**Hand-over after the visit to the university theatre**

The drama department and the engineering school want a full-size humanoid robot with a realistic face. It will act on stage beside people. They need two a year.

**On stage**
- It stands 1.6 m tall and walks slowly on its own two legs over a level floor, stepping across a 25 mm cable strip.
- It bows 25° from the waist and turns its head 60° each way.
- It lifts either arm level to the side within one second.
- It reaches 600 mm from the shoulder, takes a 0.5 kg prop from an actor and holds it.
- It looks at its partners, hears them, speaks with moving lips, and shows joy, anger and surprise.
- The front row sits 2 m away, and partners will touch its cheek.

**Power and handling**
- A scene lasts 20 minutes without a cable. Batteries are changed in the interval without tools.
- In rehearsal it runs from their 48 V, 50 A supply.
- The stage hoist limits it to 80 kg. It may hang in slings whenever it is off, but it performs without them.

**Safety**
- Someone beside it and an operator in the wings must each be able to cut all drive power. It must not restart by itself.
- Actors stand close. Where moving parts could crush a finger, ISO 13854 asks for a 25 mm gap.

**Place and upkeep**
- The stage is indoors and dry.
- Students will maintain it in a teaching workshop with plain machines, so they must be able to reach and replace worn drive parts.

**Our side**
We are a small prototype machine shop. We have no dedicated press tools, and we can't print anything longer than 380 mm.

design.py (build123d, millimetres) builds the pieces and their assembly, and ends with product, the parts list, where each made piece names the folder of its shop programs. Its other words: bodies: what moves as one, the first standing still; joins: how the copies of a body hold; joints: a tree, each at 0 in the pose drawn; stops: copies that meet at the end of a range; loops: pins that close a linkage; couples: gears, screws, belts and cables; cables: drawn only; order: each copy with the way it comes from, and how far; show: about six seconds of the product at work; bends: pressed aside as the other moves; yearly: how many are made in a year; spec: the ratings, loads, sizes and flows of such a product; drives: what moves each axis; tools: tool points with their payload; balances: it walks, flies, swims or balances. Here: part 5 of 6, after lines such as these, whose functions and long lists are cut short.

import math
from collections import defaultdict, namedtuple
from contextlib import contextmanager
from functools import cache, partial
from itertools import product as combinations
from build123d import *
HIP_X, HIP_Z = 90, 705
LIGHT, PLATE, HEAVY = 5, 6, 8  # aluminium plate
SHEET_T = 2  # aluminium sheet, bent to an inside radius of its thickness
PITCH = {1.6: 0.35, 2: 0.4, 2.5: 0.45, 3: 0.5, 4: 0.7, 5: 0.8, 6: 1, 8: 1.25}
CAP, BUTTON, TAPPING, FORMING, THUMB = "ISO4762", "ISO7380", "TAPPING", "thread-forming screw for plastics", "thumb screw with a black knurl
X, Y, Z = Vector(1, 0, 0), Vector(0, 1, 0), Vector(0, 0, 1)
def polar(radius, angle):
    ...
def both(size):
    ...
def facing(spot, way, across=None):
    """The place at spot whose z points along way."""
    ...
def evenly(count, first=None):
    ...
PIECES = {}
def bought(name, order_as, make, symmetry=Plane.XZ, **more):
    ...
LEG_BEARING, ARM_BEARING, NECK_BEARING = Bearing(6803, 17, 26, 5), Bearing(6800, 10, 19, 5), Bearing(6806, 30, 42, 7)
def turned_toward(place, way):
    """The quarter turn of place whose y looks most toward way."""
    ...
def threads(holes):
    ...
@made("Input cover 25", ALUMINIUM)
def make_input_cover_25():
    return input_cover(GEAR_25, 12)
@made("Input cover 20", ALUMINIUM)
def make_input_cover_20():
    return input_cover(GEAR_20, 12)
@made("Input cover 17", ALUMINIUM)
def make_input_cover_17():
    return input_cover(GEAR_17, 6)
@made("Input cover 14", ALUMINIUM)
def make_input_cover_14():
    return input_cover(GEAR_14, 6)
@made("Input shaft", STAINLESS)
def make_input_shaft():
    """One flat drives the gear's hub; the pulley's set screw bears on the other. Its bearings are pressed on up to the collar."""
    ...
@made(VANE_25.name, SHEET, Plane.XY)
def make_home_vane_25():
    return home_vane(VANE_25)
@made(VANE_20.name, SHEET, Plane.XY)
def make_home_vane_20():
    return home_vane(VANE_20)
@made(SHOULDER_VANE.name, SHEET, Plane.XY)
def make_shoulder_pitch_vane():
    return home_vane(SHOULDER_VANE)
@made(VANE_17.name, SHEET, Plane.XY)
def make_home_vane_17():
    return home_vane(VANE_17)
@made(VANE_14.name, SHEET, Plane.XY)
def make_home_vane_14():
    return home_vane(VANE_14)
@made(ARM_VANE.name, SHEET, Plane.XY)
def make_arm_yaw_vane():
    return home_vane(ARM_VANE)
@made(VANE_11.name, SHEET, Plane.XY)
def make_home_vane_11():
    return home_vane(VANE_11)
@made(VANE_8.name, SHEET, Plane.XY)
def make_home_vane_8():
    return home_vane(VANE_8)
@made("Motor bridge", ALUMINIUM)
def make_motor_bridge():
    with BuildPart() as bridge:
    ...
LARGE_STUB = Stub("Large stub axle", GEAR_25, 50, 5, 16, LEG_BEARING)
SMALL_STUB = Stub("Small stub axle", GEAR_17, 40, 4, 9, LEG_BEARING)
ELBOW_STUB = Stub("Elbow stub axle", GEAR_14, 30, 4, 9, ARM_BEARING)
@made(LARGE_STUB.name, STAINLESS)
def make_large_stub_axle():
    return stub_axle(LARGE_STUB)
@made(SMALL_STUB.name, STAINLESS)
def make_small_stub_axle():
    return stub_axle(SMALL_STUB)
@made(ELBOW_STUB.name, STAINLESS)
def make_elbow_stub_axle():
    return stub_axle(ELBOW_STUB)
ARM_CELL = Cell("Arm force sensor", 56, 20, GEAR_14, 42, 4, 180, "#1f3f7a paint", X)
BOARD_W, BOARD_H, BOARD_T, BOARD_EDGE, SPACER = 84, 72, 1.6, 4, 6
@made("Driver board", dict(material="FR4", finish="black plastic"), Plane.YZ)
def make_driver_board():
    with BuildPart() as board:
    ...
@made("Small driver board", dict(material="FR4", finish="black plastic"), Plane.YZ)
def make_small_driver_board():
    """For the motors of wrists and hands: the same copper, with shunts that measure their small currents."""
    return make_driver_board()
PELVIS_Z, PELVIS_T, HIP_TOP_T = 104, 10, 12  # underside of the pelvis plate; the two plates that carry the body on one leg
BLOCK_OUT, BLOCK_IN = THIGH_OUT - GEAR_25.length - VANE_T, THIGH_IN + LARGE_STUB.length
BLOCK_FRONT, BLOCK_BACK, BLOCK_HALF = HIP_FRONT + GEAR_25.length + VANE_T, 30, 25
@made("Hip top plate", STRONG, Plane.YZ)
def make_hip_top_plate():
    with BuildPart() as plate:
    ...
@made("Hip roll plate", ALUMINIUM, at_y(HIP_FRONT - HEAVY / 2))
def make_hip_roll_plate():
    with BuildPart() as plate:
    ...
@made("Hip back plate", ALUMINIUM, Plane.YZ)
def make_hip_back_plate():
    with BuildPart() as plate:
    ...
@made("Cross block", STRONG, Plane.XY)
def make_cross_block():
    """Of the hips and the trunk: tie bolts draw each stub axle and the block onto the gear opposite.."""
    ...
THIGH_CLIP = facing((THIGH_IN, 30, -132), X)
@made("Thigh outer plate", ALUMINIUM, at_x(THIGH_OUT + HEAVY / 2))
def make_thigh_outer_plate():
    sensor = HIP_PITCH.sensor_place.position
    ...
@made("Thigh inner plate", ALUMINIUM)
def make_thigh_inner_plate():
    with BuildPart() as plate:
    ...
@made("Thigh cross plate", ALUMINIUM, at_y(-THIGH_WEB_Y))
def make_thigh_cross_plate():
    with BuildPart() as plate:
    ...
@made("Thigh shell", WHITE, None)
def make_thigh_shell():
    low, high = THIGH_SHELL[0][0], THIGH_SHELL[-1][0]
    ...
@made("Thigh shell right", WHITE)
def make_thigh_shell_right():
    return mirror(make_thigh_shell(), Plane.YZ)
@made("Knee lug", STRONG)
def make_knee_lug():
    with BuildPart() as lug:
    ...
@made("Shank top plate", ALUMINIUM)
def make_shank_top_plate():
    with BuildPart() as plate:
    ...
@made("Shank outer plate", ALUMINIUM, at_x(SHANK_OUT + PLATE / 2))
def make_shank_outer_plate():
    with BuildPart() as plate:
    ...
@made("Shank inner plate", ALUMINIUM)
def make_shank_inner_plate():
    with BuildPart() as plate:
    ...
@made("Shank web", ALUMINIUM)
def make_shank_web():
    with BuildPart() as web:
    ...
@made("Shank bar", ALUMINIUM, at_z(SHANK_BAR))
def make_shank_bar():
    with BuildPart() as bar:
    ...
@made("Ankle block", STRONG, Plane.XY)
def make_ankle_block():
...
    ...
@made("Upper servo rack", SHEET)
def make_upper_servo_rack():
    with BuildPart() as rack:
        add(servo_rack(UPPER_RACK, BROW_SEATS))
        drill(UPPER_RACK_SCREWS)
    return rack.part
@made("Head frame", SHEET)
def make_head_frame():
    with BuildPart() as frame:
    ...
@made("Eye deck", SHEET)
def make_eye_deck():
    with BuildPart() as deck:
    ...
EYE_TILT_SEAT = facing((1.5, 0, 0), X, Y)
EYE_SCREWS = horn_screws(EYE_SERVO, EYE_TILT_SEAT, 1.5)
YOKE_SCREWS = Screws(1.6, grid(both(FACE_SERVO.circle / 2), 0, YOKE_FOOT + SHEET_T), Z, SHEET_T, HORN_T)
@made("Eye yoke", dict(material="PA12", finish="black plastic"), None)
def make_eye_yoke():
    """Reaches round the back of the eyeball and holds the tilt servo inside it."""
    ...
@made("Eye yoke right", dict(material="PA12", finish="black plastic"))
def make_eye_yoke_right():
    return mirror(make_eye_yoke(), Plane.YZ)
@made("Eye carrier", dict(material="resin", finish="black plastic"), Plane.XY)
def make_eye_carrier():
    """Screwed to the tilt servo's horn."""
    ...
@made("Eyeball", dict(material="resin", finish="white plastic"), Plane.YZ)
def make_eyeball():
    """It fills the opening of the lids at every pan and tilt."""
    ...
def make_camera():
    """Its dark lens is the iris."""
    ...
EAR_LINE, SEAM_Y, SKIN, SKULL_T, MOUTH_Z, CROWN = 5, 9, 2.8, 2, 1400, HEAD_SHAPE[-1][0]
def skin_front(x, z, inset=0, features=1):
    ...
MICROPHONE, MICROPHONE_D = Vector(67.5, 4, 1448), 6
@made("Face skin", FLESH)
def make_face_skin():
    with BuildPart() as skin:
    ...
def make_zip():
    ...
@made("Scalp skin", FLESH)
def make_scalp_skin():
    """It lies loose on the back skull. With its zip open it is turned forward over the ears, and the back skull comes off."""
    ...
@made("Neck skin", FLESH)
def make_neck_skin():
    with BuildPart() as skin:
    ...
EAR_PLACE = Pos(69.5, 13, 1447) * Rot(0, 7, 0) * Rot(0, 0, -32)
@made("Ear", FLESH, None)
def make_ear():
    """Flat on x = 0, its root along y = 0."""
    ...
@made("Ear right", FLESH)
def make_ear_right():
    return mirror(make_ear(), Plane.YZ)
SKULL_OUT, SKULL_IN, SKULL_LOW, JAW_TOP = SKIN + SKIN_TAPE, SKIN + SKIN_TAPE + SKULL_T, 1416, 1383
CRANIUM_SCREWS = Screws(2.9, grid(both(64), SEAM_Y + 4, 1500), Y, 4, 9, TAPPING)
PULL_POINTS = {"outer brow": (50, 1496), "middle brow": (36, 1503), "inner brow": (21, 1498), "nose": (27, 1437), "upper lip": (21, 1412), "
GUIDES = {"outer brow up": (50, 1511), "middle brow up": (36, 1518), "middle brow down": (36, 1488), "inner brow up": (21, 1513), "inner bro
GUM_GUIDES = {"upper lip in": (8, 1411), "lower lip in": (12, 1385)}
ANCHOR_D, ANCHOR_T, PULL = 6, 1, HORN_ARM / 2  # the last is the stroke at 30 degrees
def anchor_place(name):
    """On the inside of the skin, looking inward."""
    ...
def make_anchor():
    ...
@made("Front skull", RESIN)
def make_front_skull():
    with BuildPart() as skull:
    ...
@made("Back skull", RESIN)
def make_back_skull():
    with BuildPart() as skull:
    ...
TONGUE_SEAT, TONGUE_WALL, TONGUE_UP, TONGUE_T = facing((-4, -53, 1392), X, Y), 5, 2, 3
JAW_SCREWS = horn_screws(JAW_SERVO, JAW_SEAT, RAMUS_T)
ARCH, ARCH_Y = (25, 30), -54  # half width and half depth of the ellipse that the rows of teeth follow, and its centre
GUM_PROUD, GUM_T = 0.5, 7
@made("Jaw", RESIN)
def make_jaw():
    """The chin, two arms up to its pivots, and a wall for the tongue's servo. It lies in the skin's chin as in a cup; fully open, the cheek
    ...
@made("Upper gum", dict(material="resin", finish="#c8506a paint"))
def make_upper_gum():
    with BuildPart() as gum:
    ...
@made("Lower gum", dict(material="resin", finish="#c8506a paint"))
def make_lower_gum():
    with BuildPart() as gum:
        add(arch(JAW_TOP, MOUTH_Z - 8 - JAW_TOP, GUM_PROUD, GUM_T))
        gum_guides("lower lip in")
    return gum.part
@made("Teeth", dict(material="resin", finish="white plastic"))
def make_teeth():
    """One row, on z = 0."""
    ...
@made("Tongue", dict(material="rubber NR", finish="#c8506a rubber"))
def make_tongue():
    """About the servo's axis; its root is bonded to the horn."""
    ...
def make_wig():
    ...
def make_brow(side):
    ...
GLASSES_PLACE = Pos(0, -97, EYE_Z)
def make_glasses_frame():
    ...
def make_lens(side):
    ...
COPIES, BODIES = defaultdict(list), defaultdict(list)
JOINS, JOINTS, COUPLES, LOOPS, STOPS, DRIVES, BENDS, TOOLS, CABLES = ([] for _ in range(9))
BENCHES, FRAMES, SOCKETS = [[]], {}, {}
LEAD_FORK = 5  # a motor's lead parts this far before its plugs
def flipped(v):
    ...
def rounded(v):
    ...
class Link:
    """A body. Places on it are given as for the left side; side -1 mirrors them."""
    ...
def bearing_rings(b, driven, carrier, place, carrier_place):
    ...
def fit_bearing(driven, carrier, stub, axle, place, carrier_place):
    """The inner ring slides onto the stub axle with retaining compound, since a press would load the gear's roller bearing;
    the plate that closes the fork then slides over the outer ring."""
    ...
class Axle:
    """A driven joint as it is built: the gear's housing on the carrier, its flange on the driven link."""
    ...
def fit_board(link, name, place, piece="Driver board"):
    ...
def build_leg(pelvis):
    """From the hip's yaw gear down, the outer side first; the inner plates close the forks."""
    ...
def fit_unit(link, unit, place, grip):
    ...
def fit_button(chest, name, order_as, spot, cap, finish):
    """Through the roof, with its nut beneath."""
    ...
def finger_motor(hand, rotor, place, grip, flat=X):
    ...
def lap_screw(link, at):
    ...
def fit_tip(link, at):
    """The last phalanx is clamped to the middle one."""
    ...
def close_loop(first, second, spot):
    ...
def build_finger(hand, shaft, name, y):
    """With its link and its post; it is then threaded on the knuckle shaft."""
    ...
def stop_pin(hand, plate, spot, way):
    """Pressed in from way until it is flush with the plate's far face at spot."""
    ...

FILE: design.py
def build_hand(hand):
    """Three motors: the thumb, the index finger, and the other three fingers together."""
    rotors = {name: hand.hinge(name + " drive", (0, side * HAND_HALF, z), Y, (0, 90), stay=True) for name, (side, z) in FINGER_DRIVES.items()}
    shafts = {name: hand.hinge(name, (0, side * HAND_HALF, KNUCKLE_Z), Y, stay=True) for name, (side, _) in FINGER_DRIVES.items()}
    thumb = hand.hinge("thumb", THUMB_AT, -Z, (0, 90), stay=True)
    with hand.aside("fingers", -X, 60):
        shafts["fingers"].put("Knuckle shaft", at=facing((0, 0, KNUCKLE_Z), Y))
        for k, name in ((3, "little finger"), (2, "ring finger"), (1, "middle finger"), (0, "index finger")):
            if not k:
                shafts["index"].put("Index sleeve", -Y, facing((0, 0, KNUCKLE_Z), Y))
            build_finger(hand, shafts["fingers" if k else "index"], name, FINGER_YS[k])
    for y in FINGER_YS:
        hand.screw(POST_SCREWS, at=Pos(0, y, KNUCKLE_Z))
    for name, (side, motor_z) in FINGER_DRIVES.items():
        with hand.aside(name + " cheek", Y * side, 2 * HAND_HALF + 5):
            cheek = hand.put("Hand cheek", at=Pos(0, (side - 1) * (HAND_HALF + CHEEK / 2), 0))
            stop = stop_pin(hand, cheek, (CRANK_STOP.X, side * HAND_HALF, CRANK_STOP.Y), Y * side)
            finger_motor(hand, rotors[name], finger_motor_place(side, motor_z), CHEEK)
        hand.screw(CHEEK_SCREWS[side])
        low, out = side * (CRANK_Y + CRANK_T / 2) - CRANK_T / 2, side * (CRANK_Y + CRANK_T + PLAY + ROD_T / 2)
        cranks = []
        for link, z, length, top in ((shafts[name], KNUCKLE_Z, 4, HUB_R), (rotors[name], motor_z, 3, ON_FLAT)):
            cranks.append((link, z, link.put("Finger crank", Y * side, Pos(0, low, z))))
            link.set_screw(2, length, facing((top, low + CRANK_T / 2, z), X))
        STOPS.append(dict(joint=rotors[name].joint, at=0, between=[cranks[0][2], stop]))
        coupler = rotors[name].hinge(name + " rod", (THROW[0], out, motor_z + THROW[1]), Y, stay=True)
        coupler.put("Index rod" if name == "index" else "Finger rod", Y * side, Pos(THROW[0], out - ROD_T / 2, motor_z + THROW[1]))
        for link, z, crank in cranks:
            link.put("Short pin", Y * side, facing((THROW[0], out + side * (ROD_T + PLAY) / 2, z + THROW[1]), Y * side), press=crank)
        close_loop(coupler, shafts[name], (THROW[0], out, KNUCKLE_Z + THROW[1]))
    hand.put("Palm cover", -X)
    hand.screw(PALM_COVER_SCREWS)
    with hand.aside("thumb", -X, 30):
        stop = stop_pin(hand, hand.put("Thumb mount"), THUMB_STOP, -Z)
        finger_motor(hand, thumb, THUMB_PLACE, LIGHT, Y)
        hub = Pos(THUMB_AT - Z * (LIGHT + 2))
        STOPS.append(dict(joint=thumb.joint, at=0, between=[thumb.put("Thumb base", -Z, hub), stop]))
        thumb.set_screw(2, 3, hub * facing((0, ON_FLAT, -3), Y))
        first = hub * Pos(0, *THUMB_KNUCKLE) * Rot(THUMB_DROP - 90, 0, 0) * Rot(0, 0, 90) * Pos(0, THUMB_T / 2 - FINGER_W / 2, 0)
        thumb.put("Middle phalanx", -X, first)
        lap_screw(thumb, first)
        fit_tip(thumb, first)
    hand.screw(THUMB_SCREWS)


def build_arm(chest):
    """From the hand up; it is then bolted to the side of the chest by its pitch gear."""
    origin = (0, 0, 0)
    pitch = Axle("shoulder pitch", SHOULDER_PITCH, chest, AT_SHOULDER.position, -X, (-45, 150), "shoulder")
    roll = Axle("shoulder roll", SHOULDER_ROLL, pitch.link, origin, -Y, (-5, 92), "arm top")
    yaw = Axle("arm yaw", ARM_YAW, roll.link, origin, Z, (-90, 90), "upper arm")
    elbow = Axle("elbow", ELBOW, yaw.link, AT_ELBOW.position, -X, (0, 108), "forearm")
    twist = Axle("wrist twist", WRIST_TWIST, elbow.link, origin, -Z, (-90, 90), "wrist")
    bend = Axle("wrist pitch", WRIST_PITCH, twist.link, AT_WRIST.position, -X, (-45, 45), "wrist link")
    flex = Axle("wrist roll", WRIST_ROLL, bend.link, AT_HAND.position, Y, (-45, 45), "hand", on_child=True)
    shoulder, top, upper, forearm, wrist, link, hand = (a.link for a in (pitch, roll, yaw, elbow, twist, bend, flex))
    with chest.aside("arm", X, 40):
        with hand.aside("hand", -Z):
            palm = hand.put("Palm")
            build_hand(hand)
            with hand.aside("wrist roll drive", Y):
                hand.put("Hand drive plate")
                flex.sensor()
                flex.gear(-Y)
                flex.bolt_housing()
                flex.belt()
                link.put("Wrist link", -Y)
                flex.bolt_output(2 * LINK_HALF)
                bend.gear(X)
                bend.bolt_output(LINK_THICK)
            hand.screw(PALM_SCREWS)
        hand.clip(palm, HAND_CLIP, 14)
        with wrist.aside("wrist plate", X, 60):
            wrist.put("Wrist outer plate")
            bend.sensor()
        bend.bolt_housing()
        bend.belt()
        with forearm.aside("forearm", -X):
            forearm.put("Forearm cup")
            twist.motor()
            twist.sensor()
            twist.gear(-Z)
            twist.bolt_housing()
            wrist.put("Wrist top plate", -Z)
            twist.bolt_output(PLATE)
            with forearm.aside("elbow lug", Z):
                forearm.put("Elbow lug")
                forearm.put("Forearm lid", -Z)
                forearm.screw(ELBOW_LUG_SCREWS)
            forearm.screw(FOREARM_CUP_SCREWS, through="Forearm lid")
        wrist.put("Wrist guard", -X)
        wrist.screw(*WRIST_SCREWS)
        elbow.gear(X)
        elbow.tie(ELBOW_STUB, ELBOW_OUT - ELBOW_IN)
        outer = upper.put("Elbow outer plate", X)
        elbow.bolt_housing()
        elbow.belt()
        with top.aside("upper arm", -X):
            top.put("Upper arm cup")
            yaw.motor()
            yaw.sensor()
            yaw.gear(-Z)
            yaw.bolt_housing()
            yaw.force_sensor(ARM_CELL, "Arm sensor flange")
            upper.put("Elbow top plate", -Z)
            upper.screw(ELBOW_TOP_SCREWS, through="Elbow top plate")
            with top.aside("shoulder lug", Z):
                top.put("Shoulder lug")
                top.put("Upper arm lid", -Z)
                top.screw(ARM_LUG_SCREWS)
            top.screw(ARM_CUP_SCREWS, through="Upper arm lid")
        upper.put("Elbow guard", -Y)
        upper.screw(elbow_screws(1))
        elbow.bearing()
        upper.put("Elbow inner plate", -X)
        upper.screw(elbow_screws(-1))
        upper.clip(outer, ELBOW_CLIP)
        roll.gear(Y)
        roll.tie(SMALL_STUB, ARM_LUG_BACK - ARM_LUG_FRONT)
        shoulder.put("Shoulder roll plate", Y)
        roll.bolt_housing()
        roll.belt()
        with shoulder.aside("shoulder base", -X):
            shoulder.put("Shoulder base")
            pitch.gear(-X)
            pitch.bolt_output(HEAVY)
        shoulder.screw(SHOULDER_BACK_SCREWS, through="Shoulder roll plate")
        roll.bearing()
        shoulder.put("Shoulder front plate", -Y)
        shoulder.screw(SHOULDER_FRONT_SCREWS)
    TOOLS.append(dict(on=palm, at=hand.point((-15, 0, KNUCKLE_Z)), payload_kg=0.5))
    return pitch


def fit_servo(carrier, driven, servo, place, driven_place=None, arm=False, screws=None, kind=CAP):
    """Case and horn go in together, from the horn's side unless other screws are given."""
    title = servo.name + (" with arm" if arm else "")
    order_as = servo.order_as + (", arm horn with a screw-lock wire stopper" if arm else "")
    case = bought(title, order_as, partial(make_servo_case, servo), finish="black plastic", grams=0.93 * servo.grams)
    horn = bought(title + " horn", order_as, partial(make_servo_horn, servo, bool(arm)), Plane.YZ, finish="grey plastic", grams=0.07 * servo.grams, **({} if arm else dict(threads=threads(horn_holes(servo)))))
    parts = [carrier.copy(case, place), driven.copy(horn, driven_place or place)]
    screws = screws or servo_screws(servo, place, kind)
    carrier.step(parts, screws.way, servo.below - IDLER / 4)
    carrier.screw(screws)
    carrier.socket(driven.joint, place * servo_lead(servo))
    DRIVES.append(dict(joint=driven.joint, by=parts, rated=servo.rated, peak=servo.peak, speed=servo.speed))
    return parts[1]


def fit_puller(head, name, seat):
    """A servo whose arm stands upright and draws a wire; the wire is drawn taut through the stopper and locked there, and can be set again."""
    arm = head.hinge(name, seat.position, X, (-30, 30), stay=True)
    fit_servo(head, arm, FACE_SERVO, seat, turned_toward(seat, Z), arm=True)
    arm.socket(name + " arm", facing((turned_toward(seat, Z) * Pos(0, HORN_ARM, FACE_SERVO.horn + STOPPER_EYE)).position, -Y))


def build_eye(head):
    centre = Vector(EYE_X, EYE_Y, EYE_Z)
    yoke = head.hinge("eye pan", centre, Z, (-45, 45))
    eye = yoke.hinge("eye tilt", (0, 0, 0), -X, (-60, 45))
    fit_servo(head, yoke, FACE_SERVO, EYE_PAN_SEAT, Pos(-centre) * EYE_PAN_SEAT)
    yoke.put("Eye yoke", Z, travel=20)
    yoke.screw(YOKE_SCREWS)
    fit_servo(yoke, eye, EYE_SERVO, EYE_TILT_SEAT, kind=FORMING)
    carrier = eye.put("Eye carrier", X, travel=20)
    eye.screw(EYE_SCREWS)
    with eye.aside("eyeball", -Y, 40):
        ball = eye.put("Eyeball", glue=carrier)
        eye.put(bought("Camera", "CCD camera module 640 x 480, 45 degrees, USB 5 V", make_camera, finish="#20140e plastic", grams=1.5), -Y, facing((0, 0, 0), -Y), glue=ball)
    eye.socket(eye.prefix + "camera", facing((-3, -9, 0), Y - X * 2))


def build_neck_yaw(chest, yaw, roof):
    """The bearing is pressed into the roof by its outer ring; the hub slides in, with retaining compound."""
    place = Pos(0, 0, ROOF_TOP - NECK_BEARING.width)
    inner, outer = bearing_rings(NECK_BEARING, yaw, chest, place, place)
    chest.step([inner, outer], Z, 10)
    JOINS.append([outer, roof, "press"])
    yaw.put("Neck hub", Z, Pos(0, 0, NECK_BASE - HUB_HIGH), 10, glue=inner)
    chest.standoffs("Board spacer", SPACER, [facing(p, -Z) for p in NECK_POSTS])
    with chest.aside("neck yaw servo", -Z, 20):
        chest.put("Neck servo plate")
        fit_servo(chest, yaw, NECK_SERVO, NECK_YAW, YAW_HORN, screws=NECK_YAW_SCREWS)
    chest.screw(NECK_PLATE_SCREWS)
    yaw.screw(HUB_SCREWS)

def build_neck(yaw):
    """Three stages of stand, servo and fork; the middle one is turned across."""
    below, base = yaw, Vector(0, 0, NECK_BASE + STAND_HIGH)
    for name, body, axis, turn, limits in (("lower neck pitch", "lower neck", X, 0, (-29, 25)), ("neck roll", "upper neck", Y, 90, (-25, 25)), ("upper neck pitch", "head", X, 0, (-28, 25))):
        link, at = below.hinge(name, base, axis, limits, body), Rot(0, 0, turn)
        below.put("Neck stand", Z, Pos(base) * at)
        below.screw(stack_screws(base.Z - STAND_HIGH + STAND_FOOT, STAND_FOOT))
        fit_servo(below, link, NECK_SERVO, Pos(base) * at * NECK_SEAT, at * NECK_SEAT)
        with link.aside(body + " fork", Z, 60):
            link.clinch_nuts(link.put("Neck fork", at=at), [facing(p, -Z) for p in stack_screws(FORK_HIGH - SHEET_T, SHEET_T).spots])
        link.screw(horn_screws(NECK_SERVO, NECK_SEAT, SHEET_T), horn_screws(NECK_SERVO, NECK_SEAT, SHEET_T, True), at=at)
        below, base = link, Vector(0, 0, STAGE)
    return Link(below.name, below.frame * ON_HEAD)


def build_head(head, *round_neck):
    neck = head.put("Neck skin", Z, travel=160)
    BENDS.extend([neck, copy] for copy in round_neck)  # its top is seamed to face and scalp; its foot lies on the roof, before the fuse block, and it folds as the head moves
    with head.aside("head frame", Z):
        head.clinch_nuts(head.put("Head frame"), SKULL_NUTS + BOARD_NUTS)
    with head.aside("lower face module", Y, 90):
        rack = head.put("Lower servo rack")
        head.clinch_nuts(rack, NAPE_NUTS)
        jaw = head.hinge("jaw", JAW_SEAT.position, X, (0, 15), stay=True)
        fit_servo(head, jaw, JAW_SERVO, JAW_SEAT)
        for name, seat in zip(("right lips", "left smile", "right smile", "left frown", "right frown"), LIP_SEATS):
            fit_puller(head, name, seat)
    head.screw(stack_screws(LOWER_RACK + SHEET_T, 2 * SHEET_T))
    fit_unit(head, SPEAKER, SPEAKER_PLACE, SHEET_T)
    fit_unit(head, SERVO_BOARD, SERVO_BOARD_PLACE, SHEET_T)
    head.put("Upper servo rack")
    head.screw(UPPER_RACK_SCREWS)
    for name, seat in zip(("left brow down", "right brow down", "left lips", "inner brows", "left brow up", "right brow up", "left nose", "right nose"), BROW_SEATS):
        fit_puller(head, name, seat)
    head.put("Eye deck", -Y)
    head.screw(EYE_DECK_SCREWS)
    for side in both(1):
        build_eye(head.limb(side))
    with head.aside("upper teeth", -Y):
        gum = head.put("Upper gum")
        head.put("Teeth", -Z, Pos(0, 0, MOUTH_Z + 0.5), glue=gum)
    head.screw(GUM_SCREWS)
    with jaw.aside("jaw", -Y - Z * 0.6):
        chin = jaw.put("Jaw")
        tongue = jaw.hinge("tongue", TONGUE_SEAT.position, -X, (-8, 15), stay=True)
        horn = fit_servo(jaw, tongue, FACE_SERVO, TONGUE_SEAT, kind=FORMING)
        tongue.put("Tongue", Z, Pos(0, TONGUE_SEAT.position.Y, TONGUE_SEAT.position.Z), glue=horn)
        gum = jaw.put("Lower gum", Z, glue=chin)
        jaw.put("Teeth", Z, Pos(0, 0, MOUTH_Z - 8), glue=gum)
    jaw.screw(JAW_SCREWS)
    head.put("Long pin", -X, facing((-RACK_HALF - 8.7, JAW_Y, JAW_Z), -X), press=rack)
    with head.aside("front skull", -Y, 130):
        front = head.put("Front skull")
        microphone = bought("Microphone", "electret microphone 6 mm", partial(make_rod, MICROPHONE_D, 4), finish="black plastic")
        for side in both(1):
            head.limb(side).put(microphone, -X, facing(MICROPHONE, X), 8, glue=front)
            head.limb(side).socket(head.limb(side).prefix + "microphone", facing(MICROPHONE - X * 2, -X))
    head.screw(SKULL_SCREWS)
    # Face and glasses are held by double-sided skin tape, which peels off; the face only round its rim and on the bridge of the nose, so that the rest slides
    with head.aside("face", -Y, 130):
        face = head.put("Face skin", glue=front)
        for half, name in combinations(map(head.limb, both(1)), PULL_POINTS):
            place = anchor_place(name)
            half.put(bought("Skin anchor", "two-hole nylon button 6 mm", make_anchor, finish="white plastic", material="PA6"), Plane(place).z_dir, place, 4, glue=face)
            half.socket(f"{half.prefix}{name} skin", place * Pos(0, 0, ANCHOR_T / 2))
    # The wires are drawn taut and locked at the servo arms from behind, before the skull is shut
    head.put("Back skull", Y, travel=120)
    head.screw(CRANIUM_SCREWS, NAPE_SCREWS)
    with head.aside("scalp", Y, 120):
        scalp = head.put("Scalp skin")
        head.put(bought("Scalp zip", "concealed nylon coil zip, 180 long", make_zip, finish="black plastic", material="PA6"), Y, glue=scalp)
    JOINS.extend([*seam, "glue"] for seam in ((face, scalp), (face, neck), (scalp, neck)))
    BENDS.append([face, chin])
    head.put(bought("Wig", "short black wig on an elastic cap", make_wig, finish="black felt", material="felt"), Y + Z, travel=200, clamp=scalp)
    for side in both(1):
        head.limb(side).put("Ear", X, EAR_PLACE, glue=scalp)
        head.put(bought("Eyebrow" + (" right" if side < 0 else ""), "false eyebrow", partial(make_brow, side), finish="black felt", material="felt"), -Y, glue=face)
    with head.aside("glasses", -Y, 130):
        frame = head.put(bought("Glasses", "spectacle frame", make_glasses_frame, finish="#1c1216 plastic", material="acetate"), at=GLASSES_PLACE)
        for side in both(1):
            head.put(bought("Lens" + (" right" if side < 0 else ""), "plano spectacle lens", partial(make_lens, side), finish="clear", material="acrylic"), -Y, GLASSES_PLACE, glue=frame)
    JOINS.append([frame, face, "glue"])


def build():
    pelvis = Link("pelvis", Pos(0, 0, HIP_Z))
    origin = (0, 0, 0)
    sway = Axle("waist roll", WAIST_ROLL, pelvis, origin, Y, (-15, 15), "waist")
    turn = Axle("waist yaw", WAIST_YAW, sway.link, origin, Z, (-45, 45), "trunk yoke")
    bow = Axle("trunk pitch", TRUNK_PITCH, turn.link, AT_TRUNK.position, X, (-10, 30), "trunk block")
    lean = Axle("trunk roll", TRUNK_ROLL, bow.link, origin, Y, (-15, 15), "chest", on_child=True)
    waist, yoke, block, chest = (a.link for a in (sway, turn, bow, lean))
    yaw = chest.hinge("neck yaw", NECK_YAW.position, Z, (-70, 70), "neck base", stay=True)

    pelvis.put("Pelvis plate")
    fit_unit(pelvis, GYRO, GYRO_PLACE, PELVIS_T)
    with pelvis.aside("waist roll drive", -Z, 160):
        back = pelvis.put("Pelvis back plate")
        sway.gear(-Y)
        sway.bolt_housing()
        sway.belt()
        waist.put("Waist back lug", -Y)
        sway.bolt_output(HEAVY)
    pelvis.screw(PELVIS_BACK_SCREWS, through="Pelvis plate")
    with pelvis.aside("waist bearing", -Z, 160):
        waist.put("Waist front lug")
        axle = waist.put(SMALL_STUB.name, -Y, WAIST_STUB_PLACE)
        waist.screw(WAIST_STUB_SCREWS)
        fit_bearing(waist, pelvis, SMALL_STUB, axle, WAIST_STUB_PLACE, WAIST_STUB_PLACE)
        pelvis.put("Pelvis front plate", -Y)
        pelvis.put("Bearing cap", -Y, facing((0, PELVIS_FRONT - PLATE, 0), -Y))
        pelvis.screw(cap_screws((0, PELVIS_FRONT - PLATE, 0)))
    pelvis.screw(PELVIS_FRONT_SCREWS)
    for side in (1, -1):
        build_leg(pelvis.limb(side))
        pelvis.limb(side).clip(back, PELVIS_CLIP)
    with waist.aside("waist yaw drive", Z, 130):
        waist.put("Waist deck")
        turn.gear(Z)
        turn.bolt_housing()
        turn.belt()
    waist.screw(*DECK_SCREWS, through="Waist deck")
    with yoke.aside("trunk yoke", Z):
        yoke.put("Trunk base", at=AT_TRUNK)
        yoke.put("Trunk pitch plate", Z, AT_TRUNK)
        yoke.screw(TRUNK_OUT_SCREWS, at=AT_TRUNK, through="Trunk base")
        yoke.put("Belly guard", -Y, AT_TRUNK)
        yoke.screw(GUARD_SCREWS, at=AT_TRUNK)
    turn.bolt_output(HEAVY)
    bow.gear(-X)
    bow.bolt_housing()
    block.put("Cross block", -X, Rot(180, 0, 0))
    bow.tie(LARGE_STUB, BLOCK_OUT - BLOCK_IN)
    bow.bearing()
    yoke.put("Trunk side plate", -X, AT_TRUNK)
    yoke.screw(TRUNK_IN_SCREWS, at=AT_TRUNK)
    lean.gear(Y)
    lean.tie(LARGE_STUB, BLOCK_BACK - BLOCK_FRONT)

    with chest.aside("chest floor", Y, 100):
        chest.put("Trunk roll plate")
        lean.motor()
        floor = chest.put("Chest floor")
        chest.screw(ROLL_PLATE_SCREWS, through="Chest floor")
        for unit, place in ON_FLOOR + UNDER_FLOOR:
            fit_unit(chest, unit, place, HEAVY)
    lean.bolt_housing()
    lean.belt()
    lean.bearing()
    chest.put("Trunk front plate", -Y)
    chest.screw(CHEST_LUG_SCREWS)
    bow.belt()
    with chest.aside("shelf", Z):
        chest.put("Chest shelf")
        for unit, place in ON_SHELF:
            fit_unit(chest, unit, place, PLATE)
        for side in (1, -1):
            half = chest.limb(side)
            with half.aside("chest side", X, 150):
                half.put("Chest side plate")
                with half.aside("battery", X, 125):
                    half.put("Battery door")
                    fit_unit(half, BATTERY, BATTERY_PLACE, LIGHT)
                half.thumb_screws(DOOR_SCREWS)
                shoulder = build_arm(half)
                shoulder.bolt_housing()
                shoulder.belt()
                cover = shoulder.link.put("Shoulder cover", -Y, travel=120)
                shoulder.link.screw(SHOULDER_COVER_SCREWS)
                if side < 0:
                    shoulder.link.put(bought("Shoulder lamp", "LED emblem lamp 12 V 0.3 W", make_lamp, finish="#20205a plastic", grams=10), -Y, facing(LAMP, -Y), glue=cover)
                    shoulder.link.socket("lamp", facing(LAMP - Y * 2 + LAMP_LEAD * LAMP_D / 2, LAMP_LEAD))
            half.screw(SHELF_SCREWS)
    chest.screw(*FLOOR_SCREWS, through="Chest floor")
    for side in (1, -1):
        chest.limb(side).clip(floor, SIDE_CLIP)
    with chest.aside("roof", Z):
        roof = chest.put("Chest roof")
        build_neck_yaw(chest, yaw, roof)
        eye = bought("Eye bolt", f"lifting eye bolt DIN 580 M{EYE_THREAD}", make_eye_bolt, finish="zinc steel", threads=[{"male": True, "d": EYE_THREAD, "pitch": PITCH[EYE_THREAD], "from": (0, 0, 0), "to": (0, 0, -EYE_SHANK)}])
        chest.step([chest.copy(eye, Pos(p)) for p in EYE_BOLTS], Z)
        fuses = fit_unit(chest, FUSE_BLOCK, FUSE_BLOCK_PLACE, HEAVY)
        fit_unit(chest, LOGIC_FUSES, LOGIC_FUSES_PLACE, HEAVY)
        fit_button(chest, "Stop button", "latching stop button 16 mm, 2 NC contacts", STOP_BUTTON, 29, "red plastic")
        fit_button(chest, "Main switch", "push-push switch with circuit breaker 80 V 5 A, 16 mm", MAIN_SWITCH, 18, "black plastic")
        fit_button(chest, "Start button", "push button 16 mm, 1 NO contact", START_BUTTON, 18, "dark green plastic")
    chest.screw(ROOF_SCREWS)
    with chest.aside("computers", -Y):
        chest.put("Computer plate")
        for unit, place in COMPUTERS:
            fit_unit(chest, unit, place, PLATE)
    chest.screw(FRONT_SCREWS)
    plate = chest.put("Driver plate", Y)
    chest.screw(BACK_SCREWS)
    for row, place in zip(("top", "middle", "low"), MIDDLE_BOARDS):
        fit_board(chest, row + " board", place)
    for side in (1, -1):
        for limb, place in zip(("shoulder", "forearm", "hand"), SIDE_BOARDS):
            fit_board(chest.limb(side), limb + " board", place, "Driver board" if limb == "shoulder" else "Small driver board")
        for place in BACK_CLIPS:
            chest.limb(side).clip(plate, place)
    chest.put("Back cover", Y)
    chest.screw(BACK_COVER_SCREWS)
    build_head(build_neck(yaw), roof, fuses)
    with chest.aside("chest shell", -Y, 200):
        shell = chest.put("Chest shell")
        chest.put("Belly panel", Y, travel=20, glue=shell)
    for side in (1, -1):
        chest.limb(side).screw(CHEST_SHELL_SCREWS)


# ================================================================ cables
Lead = namedtuple("Lead", "d finish mates", defaults=[()])  # a sheathed cable, or single wires: the first and its mates
LEG_LEAD, ARM_LEAD = Lead(4.5, "black rubber"), Lead(3.4, "black rubber")  # two motor cores (0.75, 0.25 mm2) and five for encoder and home sensor
RED_LEAD, YELLOW_LEAD = Lead(4.5, "#7a2a20 rubber"), Lead(4.5, "#b89a30 rubber")
MAIN = Lead(5.4, "red rubber", ["black rubber"])  # two PTFE wires of 10 mm2
FEED, MAINS, BRANCH, LOGIC = Lead(6.4, "black rubber"), Lead(5.4, "black rubber"), Lead(4, "#7a2a20 rubber"), Lead(2.8, "#c0702a rubber")  # PTFE pairs of 4, 2.5, 1 and 0.5 mm2
BUS, SENSOR = Lead(2.8, "#2a3f7c rubber"), Lead(2.8, "black rubber")  # the bus has four cores: CAN, and 12 V for the boards' logic
SIGNAL, PULL_WIRE, LINER = Lead(1.6, "#d8d2c0 rubber"), Lead(0.4, "stainless steel"), Lead(1.6, "white plastic")
PAIR, SERVO_LEAD = Lead(0.9, "red rubber", ["black rubber"]), Lead(0.8, "red rubber", ["black rubber", "#d9772a rubber"])
NECK_LEAD = SERVO_LEAD._replace(d=1.1)  # 0.34 mm2; the thinner wires have 0.14 mm2
AS_GIVEN, MIRRORED, BOTH = (1,), (-1,), (1, -1)


def on(link, *spots):
    return [(link, Vector(spot)) for spot in spots]


def through(link, clip, way, inside=18):
    """Two points that hold a bundle straight in a clip."""
    eye = (clip * Pos(0, 0, 2 + inside / 2)).position
    return on(link, eye - way * 14, eye + way * 14)


# Ways that several leads share, with a service loop at each joint: the pitch of their lanes, and their middle line
WAYS = {
    "arm": (3.5, through("chest", BACK_CLIPS[0], Z) + on("chest", (150, 132, 284)) + on("shoulder", (-6, 184, 0)) + on("arm top", (14, 168, -150), (16, 72, -112)) + on("upper arm", (42, 40, -135))
            + through("upper arm", ELBOW_CLIP, -Z) + on("upper arm", (62, 26, -250)) + on("forearm", (52, 12, -45), (52, 14, -100)) + on("wrist", (96, 30, -150), (98, 30, -206), (46, 24, -212)) + through("hand", HAND_CLIP, -Z, 14)),  # the loop behind the shoulder winds round its yoke as the arm rises
    "back": (5.5, through("chest", BACK_CLIPS[1], -Z) + on("chest", (116, 150, 8), (38, 162, -28)) + on("pelvis", (112, 164, 162), (48, 146, 122)) + through("pelvis", PELVIS_CLIP, -Z) + on("pelvis", (48, 146, -14), (54, 160, -118))
             + on("thigh", (-36, 124, -186), (-39, 84, -158)) + through("thigh", THIGH_CLIP, -Y)),  # the loop behind the hip pays out 370 mm; the raised leg takes 320
    "knee": (4.4, on("thigh", (-6, -54, -246), (-6, -14, -274)) + on("shank", (-4, -4, -22), (-2, -16, -66))),
    "side": (3, on("chest", (124, -78, 126), (128, -44, 92)) + through("chest", SIDE_CLIP, Y) + on("chest", (126, 76, 86))),
    "neck": (3.9, on("chest", (35, 10, 286), (35, 15, 314)) + on("neck base", (30, 30, 345)) + on("lower neck", (28, 33, 34)) + on("upper neck", (29, 35, 28)) + on("head", (30, 40, 1402))),
    "relay": (2, on("chest", (88, -43, 192), (90, -40, 210), (86, -16, 238))),
    "radio": (2, on("chest", (-66, -56, 82), (-94, -50, 86), (-99, -48, 106), (-96, -46, 134), (-90, -42, 192), (-88, -38, 212), (-82, -14, 240))),
}
LANES = [(0, 0), *(polar(1, a) for a in evenly(6, 0)), *(polar(1.75, a) for a in evenly(6))]


def link_of(name, side):
    return next(n for n in (("left " if side > 0 else "right ") + name, name) if n in FRAMES)


def place_of(name, spot, side=1):
    return (FRAMES[link_of(name, side)] * Pos(spot if side > 0 else flipped(spot))).position


def headings(spots):
    legs = [(b - a).normalized() for a, b in zip(spots, spots[1:])]
    return [(a + b).normalized() for a, b in zip(legs[:1] + legs, legs + legs[-1:])]


def beside(spots, ways, u, v):
    """The line that keeps u and v off another without twisting."""
    across = X + Y / 2
    for spot, heading in zip(spots, ways):
        across = (across - heading * across.dot(heading)).normalized()
        yield spot + across * u + heading.cross(across) * v


def way(name, lane, first=0, last=-1):
    """One lane of a way, between two of its points."""
    pitch, line = WAYS[name]
    spots = [place_of(*point) for point in line]
    spots = beside(spots, headings(spots), *(pitch * off for off in LANES[lane]))
    points = [(link, (FRAMES[link_of(link, 1)].inverse() * Pos(spot)).position) for (link, _), spot in zip(line, spots)]
    first, last = first % len(line), last % len(line)
    return points[first : last + 1] if first <= last else points[last : first + 1][::-1]


def socket_of(name, side):
    """A limb's own socket; on the right side of a unit, the one opposite if it has one."""
    own = SOCKETS.get(("left " if side > 0 else "right ") + name) or SOCKETS[name]
    opposite = [s for s in SOCKETS.values() if side < 0 and name in SOCKETS and (s[1] - flipped(own[1])).length < 0.1]
    return (opposite or [own])[0]


def lay(lead, stations):
    """A cable from socket to socket through (body, point)."""
    spots, finishes = [s[1] for s in stations], [lead.finish, *lead.mates]
    ways = [stations[0][2], *headings(spots)[1:-1], -stations[-1][2]]
    for finish, angle in zip(finishes, evenly(len(finishes))):
        line = beside(spots, ways, *polar(0.58 * lead.d if lead.mates else 0, angle))
        CABLES.append(dict(d=lead.d, finish=finish, through=[[s[0], rounded(spot), rounded(w)] for s, spot, w in zip(stations, line, ways)]))


def wire(lead, sides, start, end, *runs):
    for side in sides:
        first, last = socket_of(start, side), socket_of(end, side)
        lay(lead, [first, *((link_of(link, side), place_of(link, spot, side)) for run in runs for link, spot in run), last])
        if " motor " in start:  # the signal cores leave the lead over its plug, for the encoder socket of that axis
            body, spot, up = socket_of(start.replace("motor", "encoder"), side)
            fork = first[1] + up * LEAD_FORK
            lay(SIGNAL, [(body, spot, up), (body, spot + (fork - spot) * 0.25 + up * 11), (body, fork, (spot - fork).normalized() + up / 2)])


def home_lead(sides, joint, *runs):
    """Three cores leave the motor's lead before its plug, and have a plug of their own at the home sensor."""
    wire(SIGNAL, sides, joint + " home", joint + " fork", *runs)


def guide_hole(name):
    """Its body, and its inner and outer mouth."""
    if name in GUIDES:
        x, z = GUIDES[name]
        return on("head", *((x, skin_front(x, z, inset, 0), z) for inset in (SKULL_IN, SKULL_OUT)))
    x, z = GUM_GUIDES[name]
    return on("jaw" if z < MOUTH_Z else "head", *((x, ARCH_Y - (ARCH[1] + more) * math.sqrt(1 - (x / (ARCH[0] + more)) ** 2), z) for more in (GUM_PROUD - GUM_T, GUM_PROUD)))


def liner_stop(stops, name, side=1):
    x, z = stops[name]
    return on("head", *((side * x, FRAME_FRONT + y, z) for y in (SHEET_T, -3)))


def taut(first, last):
    """A straight span; it leaves room for the wire's bend at each end."""
    heading = (last[1] - first[1]).normalized()
    return [(first[0], first[1] + heading * 1.5, heading), (last[0], last[1] - heading * 1.5, heading)]


def pull(sides, servo, point, guide, *runs):
    """A steel wire from a servo's arm, through a liner that ends in the guide hole, to a button of the skin."""
    for side in sides:
        arm, button = SOCKETS[link_of(servo, side) + " arm"], socket_of(point + " skin", side)
        spots = [(link, place_of(link, spot, side)) for run in (*runs, guide_hole(guide)) for link, spot in run]
        liner = [(*spot, heading if 1 < k < len(spots) - 2 else -Y) for k, (spot, heading) in enumerate(zip(spots, headings([s[1] for s in spots])))]
        (start, entry), (leave, end) = taut(arm, liner[0]), taut(liner[-1], button)
        for lead, stations in ((LINER, liner), (PULL_WIRE, [(*arm[:2], start[2]), entry, *liner, leave, (*button[:2], end[2])])):
            CABLES.append(dict(d=lead.d, finish=lead.finish, through=[[body, rounded(spot), rounded(heading)] for body, spot, heading in stations]))

def lay_cables():
    """Lead, sides, from, to, and the points and ways between."""
    # legs and trunk
    wire(LEG_LEAD, BOTH, "thigh board motor 1", "hip roll", on("thigh", (-22, -82, -150), (-34, -66, -128)), way("back", 2, -1, -2), on("thigh", (12, 59, -127), (11, 66, -107), (-36, 64, -104), (-44, 37, -84)))
    wire(LEG_LEAD, BOTH, "thigh board motor 2", "hip pitch", on("thigh", (1, -78, -144), (5, 31, -140)))
    wire(LEG_LEAD, BOTH, "thigh board motor 3", "knee", on("thigh", (8, -77, -140), (-19, 33, -198)))
    wire(RED_LEAD, BOTH, "shank board motor 1", "ankle pitch")
    wire(YELLOW_LEAD, BOTH, "shank board motor 3", "ankle roll", on("shank", (38, -54, -98), (42, -60, -142), (33, -29, -196)), on("ankle yoke", (30, -13, 57)))
    wire(LEG_LEAD, BOTH, "shank board motor 2", "ankle yaw", on("shank", (8, -48, -106), (3, -50, -131), (7, -25, -183), (15, -21, -198), (20, -24, -208)), on("ankle yoke", (44, -42, -22), (52, -12, -56), (54, 31, -50)))
    wire(LEG_LEAD, BOTH, "low board motor 3", "hip yaw", on("chest", (133, 139, 129)), way("back", 2, 0, 7), on("pelvis", (124, 111, 30)))
    wire(LEG_LEAD, AS_GIVEN, "low board motor 2", "waist yaw", on("chest", (73, 157, 81)), way("back", 5, 0, 7), on("pelvis", (19, 152, 43), (-1, 148, 61), (22, 99, 64), (31, 70, 51), (24, 52, 46)))
    wire(LEG_LEAD, AS_GIVEN, "middle board motor 3", "waist roll", on("chest", (152, 109, 108)), way("back", 3, 0, 7), on("pelvis", (61, 110, 33), (18, 36, -25)))
    wire(LEG_LEAD, AS_GIVEN, "middle board motor 1", "trunk pitch", on("chest", (-46, 144, 68), (-62, 118, 24)), on("trunk yoke", (-68, 46, 220), (-78, 10, 214)))
    wire(LEG_LEAD, AS_GIVEN, "top board motor 2", "trunk roll", on("chest", (11, 126, 140), (39, 93, 118), (63, 73, 79)))
    # arms and hands
    wire(ARM_LEAD, BOTH, "top board motor 3", "shoulder pitch", on("chest", (26, 154, 211), (23, 110, 216)))
    wire(ARM_LEAD, BOTH, "shoulder board motor 3", "shoulder roll", on("chest", (146, 140, 269), (151, 115, 281), (132, 99, 296)), on("shoulder", (-66, 28, 45), (-57, 13, 44), (-43, -7, 24), (-48, -21, 19), (-47, -30, 23)))
    wire(ARM_LEAD, BOTH, "shoulder board motor 1", "arm yaw", on("chest", (114, 148, 256)), way("arm", 8, 2, 3), on("arm top", (8, 140, -56), (1, 50, -52)))
    wire(ARM_LEAD, BOTH, "shoulder board motor 2", "elbow", on("chest", (116, 150, 270)), way("arm", 6, 2, 8), on("upper arm", (27, 38, -214)))
    wire(ARM_LEAD, BOTH, "forearm board motor 1", "wrist twist", on("chest", (108, 142, 159)), way("arm", 5, 0, 9), on("forearm", (29, 43, -21), (4, 37, -48)))
    wire(ARM_LEAD, BOTH, "forearm board motor 2", "wrist pitch", on("chest", (111, 142, 180)), way("arm", 4, 0, 11), on("wrist", (40, 42, -138)))
    wire(ARM_LEAD, BOTH, "forearm board motor 3", "wrist roll", on("chest", (114, 146, 174), (130, 128, 176)), way("arm", 0, 0, 14))
    wire(ARM_LEAD, BOTH, "hand board motor 1", "thumb", on("chest", (103, 155, 127)), way("arm", 1), on("hand", (30, 0, -58), (32, -20, -36), (26, -25, 12)))
    wire(ARM_LEAD, BOTH, "hand board motor 2", "index drive", on("chest", (124, 144, 166)), way("arm", 2), on("hand", (27, 25, -58), (16, 28.5, -67)))
    wire(ARM_LEAD, BOTH, "hand board motor 3", "fingers drive", on("chest", (136, 143, 162)), way("arm", 3), on("hand", (28, 4, -66), (30, -19, -60), (16, -28.5, -53)))
    # 48 V
    wire(FEED, BOTH, "Battery pack-1 1", "Diode module-3 1", on("chest", (152, 53, 164), (142, 73, 200)))
    wire(FEED, BOTH, "Diode module-3 2", "Contactor-1 5")
    wire(MAIN, AS_GIVEN, "Power inlet-1 2", "Fuse holder-1 2")
    wire(MAIN, AS_GIVEN, "Fuse holder-1 1", "Diode module-1 1", on("chest", (-84, -22, 84), (-89, -39, 102)))
    wire(MAIN, AS_GIVEN, "Diode module-1 2", "Contactor-1 2", on("chest", (0, -44, 150), (0, -40, 200), (0, -10, 223)))
    wire(MAIN, AS_GIVEN, "Contactor-1 6", "Fuse block-1 9", on("chest", (0, 100, 241)))
    wire(MAINS, AS_GIVEN, "Fuse block-1 10", "Brake chopper-1 1", on("chest", (35, 91, 234)))
    wire(FEED, AS_GIVEN, "Fuse block-1 6", "thigh board power 1", on("chest", (40, 146, 292), (52, 152, 250), (104, 150, 128)), way("back", 0), on("thigh", (-50, -71, -123)))
    wire(MAINS, AS_GIVEN, "thigh board power 2", "shank board power 1", on("thigh", (30, -84, -213)), way("knee", 0), on("shank", (-5, -39, -110)))
    wire(BRANCH, AS_GIVEN, "Fuse block-1 7", "shoulder board power 1", on("chest", (46, 140, 304), (52, 152, 250)))
    wire(BRANCH, AS_GIVEN, "shoulder board power 2", "forearm board power 1", on("chest", (84, 160, 215)))
    wire(BRANCH, AS_GIVEN, "forearm board power 2", "hand board power 1", on("chest", (76, 160, 128)))
    wire(FEED, MIRRORED, "Fuse block-1 6", "thigh board power 1", on("chest", (37, 142, 288), (52, 152, 250), (104, 150, 128)), way("back", 0), on("thigh", (-9, -80, -151)))
    wire(MAINS, MIRRORED, "thigh board power 2", "shank board power 1", on("thigh", (-23, -84, -212)), way("knee", 0), on("shank", (27, -39, -109)))
    wire(BRANCH, MIRRORED, "Fuse block-1 7", "shoulder board power 1", on("chest", (49, 146, 306)))
    wire(BRANCH, MIRRORED, "shoulder board power 2", "forearm board power 1", on("chest", (80, 146, 215)))
    wire(BRANCH, MIRRORED, "forearm board power 2", "hand board power 1", on("chest", (80, 146, 128)))
    wire(MAINS, AS_GIVEN, "Fuse block-1 3", "top board power 1", on("chest", (-22, 152, 302)))
    wire(MAINS, AS_GIVEN, "Fuse block-1 4", "middle board power 1", on("chest", (-4, 150, 300), (-24, 158, 216)))
    wire(MAINS, AS_GIVEN, "Fuse block-1 5", "low board power 1", on("chest", (-27, 145, 180)))
    wire(LOGIC, AS_GIVEN, "Contactor-1 1", "main switch 2", on("chest", (-1, 47, 271)))
    wire(LOGIC, AS_GIVEN, "main switch 1", "Logic converter-1 2", on("chest", (-38, 84, 238), (-35, 44, 236)))
    wire(LOGIC, AS_GIVEN, "Fuse block-1 8", "Servo converter-1 1", on("chest", (10, 49, 269)))
    # the stop circuit
    wire(SIGNAL, AS_GIVEN, "Safety relay-1 1", "Logic fuse module-1 6", on("chest", (62, -45, 178)), way("relay", 1), on("chest", (50, -20, 250), (-22, -40, 258)))
    wire(SIGNAL, AS_GIVEN, "Safety relay-1 2", "Contactor-1 3", on("chest", (68, -42, 177)), way("relay", 2), on("chest", (34, 20, 234)))
    wire(SIGNAL, AS_GIVEN, "Safety relay-1 3", "Radio stop receiver-1 1", on("chest", (44, -53, 176), (-70, -52, 154)), way("radio", 1, 3, 0))
    wire(SIGNAL, AS_GIVEN, "Radio stop receiver-1 2", "stop button 1", way("radio", 2), on("chest", (-30, 18, 250), (56, 34, 250), (62, 66, 240)))
    wire(SIGNAL, AS_GIVEN, "Safety relay-1 4", "Radio stop receiver-1 3", on("chest", (52, -54, 180), (-70, -54, 157)), way("radio", 3, 3, 0))
    wire(SIGNAL, AS_GIVEN, "Radio stop receiver-1 4", "stop button 2", way("radio", 4), on("chest", (-30, 16, 248), (58, 32, 248), (66, 66, 239)))
    wire(SIGNAL, AS_GIVEN, "Radio stop receiver-1 5", "Logic fuse module-1 2", on("chest", (-72, -24, 80), (-80, -44, 76)), way("radio", 0, 1, 5), on("chest", (-76, -30, 244)))
    wire(SIGNAL, AS_GIVEN, "Safety relay-1 5", "start button 1", way("relay", 5), on("chest", (38, 40, 240), (30, 88, 246), (-84, 94, 260)))
    wire(SIGNAL, AS_GIVEN, "Safety relay-1 6", "start button 2", way("relay", 6), on("chest", (35, 40, 240), (26, 86, 249), (-78, 90, 262)))
    # 12 V and 6 V
    wire(MAINS, AS_GIVEN, "Logic converter-1 1", "Logic fuse module-1 3", on("chest", (-56, 25, 220), (-63, 30, 240)))
    wire(BRANCH, AS_GIVEN, "Logic fuse module-1 5", "Computer-1 12", on("chest", (-72, -44, 246), (-104, -55, 217)))
    wire(BRANCH, AS_GIVEN, "Logic fuse module-1 4", "Computer-2 7", on("chest", (-104, -41, 244)))
    wire(PAIR, AS_GIVEN, "Logic fuse module-1 1", "lamp", on("chest", (-72, 0, 250), (-96, 38, 222), (-114, 42, 217), (-134, 44, 210), (-140, 18, 168)), on("right shoulder", (58, -12, -44), (42, -48, -31)))
    wire(MAINS, AS_GIVEN, "Servo converter-1 2", "Servo board-1 17", on("chest", (60, 28, 220), (80, 22, 242), (70, -4, 260), (44, 2, 268)), way("neck", 0))
    # buses; in the last board of each chain a jumper switches in its 120 ohms
    wire(BUS, AS_GIVEN, "Computer-1 6", "Computer-2 1", on("chest", (102, -88, 202)))
    wire(BUS, BOTH, "Computer-1 1", "thigh board bus 1", way("side", 0), on("chest", (138, 122, 83)), way("back", 1), on("thigh", (-29, -21, -174), (-30, -64, -260)))
    wire(BUS, BOTH, "thigh board bus 2", "shank board bus 2", on("thigh", (10, -74, -244)), way("knee", 1), on("shank", (14, -50, -85)))
    wire(BUS, BOTH, "Computer-1 4", "hand board bus 1", way("side", 1), on("chest", (133, 150, 130)))
    wire(BUS, BOTH, "hand board bus 2", "forearm board bus 1", on("chest", (48, 141, 128)))
    wire(BUS, BOTH, "forearm board bus 2", "shoulder board bus 1", on("chest", (48, 141, 215)))
    wire(BUS, AS_GIVEN, "shoulder board bus 2", "top board bus 2", on("chest", (37, 137, 288)))
    wire(BUS, AS_GIVEN, "top board bus 1", "middle board bus 1", on("chest", (-16, 146, 207)))
    wire(BUS, AS_GIVEN, "middle board bus 2", "low board bus 2")
    wire(SIGNAL, MIRRORED, "Computer-2 4", "Servo board-1 17", on("chest", (97, -52, 252), (60, -22, 240)), way("neck", 0))
    # sensors, cameras and sound
    wire(SENSOR, BOTH, "Computer-1 2", "ankle force sensor", on("chest", (105, -77, 141)), way("side", 2), on("chest", (137, 97, 92), (139, 115, 92)), way("back", 4), on("thigh", (-32, -44, -253)), way("knee", 2), on("shank", (0, -55, -121)), on("foot", (1, -52, -76)))
    wire(SENSOR, BOTH, "Computer-1 3", "arm force sensor", way("side", 3), on("chest", (138, 119, 181)), way("arm", 7, 0, 5), on("arm top", (34, 48, -130)))
    wire(SENSOR, MIRRORED, "Computer-1 5", "Gyro-1 1", way("side", 4), on("chest", (138, 111, 104)), way("back", 3, 0, 7), on("pelvis", (52, 110, 41), (50, 79, 39)))
    home_lead(BOTH, "hip yaw", on("pelvis", (145, 52, 48)))
    home_lead(BOTH, "hip roll", on("hip yoke", (-55, -60, 32), (-38, -39, -31)))
    home_lead(BOTH, "hip pitch", on("thigh", (7, 45, -126)))
    home_lead(BOTH, "knee", on("thigh", (-10, 31, -222)))
    home_lead(BOTH, "ankle pitch")
    home_lead(BOTH, "ankle roll", on("ankle yoke", (-53, 42, 4), (26, -2, 47)))
    home_lead(BOTH, "ankle yaw")
    home_lead(BOTH, "shoulder pitch", on("chest", (122, 36, 219), (104, 40, 226), (60, 46, 238), (44, 80, 243)))
    home_lead(BOTH, "shoulder roll", on("shoulder", (-41, -12, -7)))
    home_lead(BOTH, "arm yaw", on("arm top", (0, 43, -108), (0, 43, -63), (0, 35, -54)))
    home_lead(BOTH, "elbow", on("upper arm", (-13, 23, -211)))
    home_lead(BOTH, "wrist twist", on("forearm", (0, 36, -96), (0, 36, -63), (0, 27, -54)))
    home_lead(BOTH, "wrist pitch", on("wrist", (-14, 19, -159)))
    home_lead(BOTH, "wrist roll", on("hand", (-31, 10, -10), (-14, -6, -20), (2, -7, -28), (18, -8, -33), (23, -3, -30)))
    home_lead(AS_GIVEN, "waist yaw", on("waist", (62, 15, 148), (48, -4, 140), (22, -36, 106)))
    home_lead(AS_GIVEN, "waist roll", on("pelvis", (38, 74, 48)))
    home_lead(AS_GIVEN, "trunk pitch", on("trunk yoke", (-1, -74, 218)))
    home_lead(AS_GIVEN, "trunk roll", on("chest", (24, -18, 54)))
    wire(SIGNAL, BOTH, "Computer-2 6", "camera", on("chest", (95, -73, 261)), way("neck", 1), on("head", (50, 12, 1440), (44, -24, 1466), (30, -39, 1473)), on("eye pan", (-7, 14, 5), (-8, 0, 4)))
    wire(PAIR, BOTH, "Computer-2 5", "microphone", on("chest", (98, -42, 257)), way("neck", 2))
    wire(PAIR, AS_GIVEN, "Computer-2 4", "Speaker-1 1", on("chest", (97, -52, 252)), way("neck", 3), on("head", (46, -2, 1450)))
    # servos
    wire(NECK_LEAD, AS_GIVEN, "Servo board-1 16", "neck yaw", way("neck", 4, -1, 0), on("chest", (26, 2, 252), (10, 16, 238)))
    wire(NECK_LEAD, MIRRORED, "Servo board-1 16", "lower neck pitch", on("head", (-10, 66, 1432), (14, 58, 1420), (31, 52, 1411)), way("neck", 3, -1, 3))
    wire(NECK_LEAD, MIRRORED, "Servo board-1 15", "neck roll", on("head", (8, 64, 1430)), way("neck", 4, -1, 4), on("lower neck", (31, -21, 56)))
    wire(NECK_LEAD, AS_GIVEN, "Servo board-1 14", "upper neck pitch", on("head", (-26, 48, 1412)), on("upper neck", (-30, 38, 40)))
    wire(SERVO_LEAD, BOTH, "Servo board-1 1", "eye tilt", on("head", (48, 36, 1488), (42, -20, 1486), (25, -42, 1474)), on("eye pan", (-11, 12, 2)))
    wire(SERVO_LEAD, BOTH, "Servo board-1 2", "eye pan")
    wire(SERVO_LEAD, AS_GIVEN, "Servo board-1 3", "jaw", on("head", (46, 45, 1472), (-3, 3, 1433)))
    wire(SERVO_LEAD, AS_GIVEN, "Servo board-1 8", "tongue", on("head", (-49, 42, 1468), (-47, 14, 1428), (-31, 0, 1400)), on("jaw", (-29, -38, 1394)))
    wire(SERVO_LEAD, BOTH, "Servo board-1 4", "smile", on("head", (46, 43, 1466), (-2, -7, 1443)))
    wire(SERVO_LEAD, BOTH, "Servo board-1 5", "frown", on("head", (25, 14, 1494)))
    wire(SERVO_LEAD, AS_GIVEN, "Servo board-1 15", "right lips")
    wire(SERVO_LEAD, AS_GIVEN, "Servo board-1 21", "inner brows", on("head", (3, 41, 1519)))
    wire(SERVO_LEAD, AS_GIVEN, "Servo board-1 22", "left lips", on("head", (-2, 38, 1516)))
    wire(SERVO_LEAD, BOTH, "Servo board-1 23", "brow up", on("head", (-3, 30, 1529)))
    wire(SERVO_LEAD, BOTH, "Servo board-1 24", "brow down", on("head", (-5, 11, 1530)))
    wire(SERVO_LEAD, BOTH, "Servo board-1 25", "nose", on("head", (5, 20, 1528)))
    # the face
    pull(BOTH, "brow up", "outer brow", "outer brow up")
    pull(BOTH, "brow up", "middle brow", "middle brow up")
    pull(BOTH, "brow up", "inner brow", "inner brow up")
    pull(BOTH, "brow down", "middle brow", "middle brow down")
    pull(AS_GIVEN, "inner brows", "inner brow", "inner brow in", liner_stop(SKULL_STOPS, "upper lip", -1), on("head", (-18, -58, 1508)))
    pull(MIRRORED, "inner brows", "inner brow", "inner brow in", liner_stop(SKULL_STOPS, "lower lip"), on("head", (26, -62, 1508)))
    pull(BOTH, "nose", "nose", "nose up", liner_stop(SKULL_STOPS, "nose"), on("head", (32, -52, 1524), (18, -58, 1488), (12, -68, 1462)))
    pull(BOTH, "smile", "mouth corner", "corner up", liner_stop(FRAME_STOPS, "smile"), on("head", (45, -51, 1433)))
    pull(BOTH, "frown", "mouth corner", "corner down", liner_stop(FRAME_STOPS, "frown"), on("head", (51, -45, 1436), (43, -46, 1398)))
    pull(AS_GIVEN, "lips", "upper lip", "upper lip in", liner_stop(SKULL_STOPS, "upper lip"), on("head", (50, -46, 1506), (56, -44, 1450), (40, -50, 1416), (14, -62, 1411)))
    pull(AS_GIVEN, "lips", "lower lip", "lower lip in", liner_stop(SKULL_STOPS, "lower lip"), on("head", (53, -44, 1506), (58, -40, 1450), (32, -42, 1406)), on("jaw", (15, -52, 1387)))
    pull(MIRRORED, "lips", "upper lip", "upper lip in", liner_stop(FRAME_STOPS, "upper lip"), on("head", (21, -50, 1428)))
    pull(MIRRORED, "lips", "lower lip", "lower lip in", liner_stop(FRAME_STOPS, "lower lip"), on("jaw", (26, -56, 1409)))


def limb(side, **angles):
    return {f"{side} {joint.replace('_', ' ')}": angle for joint, angle in angles.items()}


def glance(angle, tilt):
    return {"neck yaw": angle, "waist yaw": angle / 2} | limb("left", eye_pan=angle / 2, eye_tilt=tilt) | limb("right", eye_pan=-angle / 2, eye_tilt=tilt)


def expression(opening, *pulled):
    """The mouth opens by that share, and the named servos draw their wires; the others let theirs go."""
    arms = {f"{side} {name}": -30 * (name in pulled) for side in ("left", "right") for name in ("smile", "frown", "lips", "nose", "brow up", "brow down")}
    return arms | {"inner brows": arms["left brow down"], "jaw": 8 * opening, "tongue": 10 * opening}


def grasp(side, angle):
    return limb(side, index_drive=angle, fingers_drive=angle, thumb=angle / 2)


def weight(side):
    """Brings the centre of mass over the left ankle (1) or the right (-1): the legs sway with both soles flat, and the trunk leans the same way.
    On one foot, hip roll and ankle roll then stay within their rated torques."""
    sway = 6 * side
    return limb("left", hip_roll=-sway, ankle_roll=sway) | limb("right", hip_roll=sway, ankle_roll=-sway) | {"waist roll": 10 * side}


def lift(side, share):
    """The unloaded foot rises level."""
    return limb(side, hip_pitch=20 * share, knee=40 * share, ankle_pitch=20 * share, hip_yaw=6 * share, ankle_yaw=6 * share)


def acted(*cues):
    pose, show = {drive["joint"]: 0 for drive in DRIVES}, []
    for seconds, change in cues:
        pose = pose | change
        show.append({"move": pose, "seconds": seconds})
    return show


def performance():
    return acted(
        (1.2, weight(-1) | glance(-24, 8) | expression(1, "smile", "brow up") | limb("right", shoulder_pitch=20, shoulder_roll=72, arm_yaw=75, elbow=70, wrist_twist=-50, wrist_roll=-20) | limb("left", shoulder_roll=14)),
        (0.7, lift("left", 1) | expression(0, "smile") | limb("right", elbow=30, wrist_pitch=25, wrist_roll=0) | limb("left", shoulder_pitch=10, elbow=25)),
        (0.7, lift("left", 0) | expression(1, "lips", "brow up") | limb("right", elbow=70, wrist_pitch=0)),
        (1.6, weight(1) | glance(24, -12) | expression(0, "frown", "brow down", "nose") | {"neck roll": -4} | limb("right", shoulder_pitch=5, shoulder_roll=22, arm_yaw=10, elbow=40) | limb("left", shoulder_pitch=35, shoulder_roll=20, arm_yaw=20, elbow=45, wrist_twist=-45, wrist_pitch=-15, wrist_roll=15)),
        (0.7, lift("right", 1) | expression(1, "brow up") | grasp("left", 70) | grasp("right", 45)),
        (0.7, lift("right", 0) | expression(0, "smile")),
        (1.2, weight(0) | glance(0, 0) | {"trunk pitch": 22, "lower neck pitch": 9, "upper neck pitch": 3, "neck roll": 0} | limb("right", shoulder_pitch=35, shoulder_roll=14, arm_yaw=0, wrist_twist=0) | limb("left", shoulder_roll=10, arm_yaw=0, wrist_twist=0, wrist_pitch=0, wrist_roll=0)),
        (0.7, {"trunk pitch": 0, "lower neck pitch": 0, "upper neck pitch": 0} | grasp("left", 0) | grasp("right", 0)),
    )


def copies(name):
    shape = PIECES[name].make()
    return [place * shape for place in COPIES[name]]


build()
lay_cables()
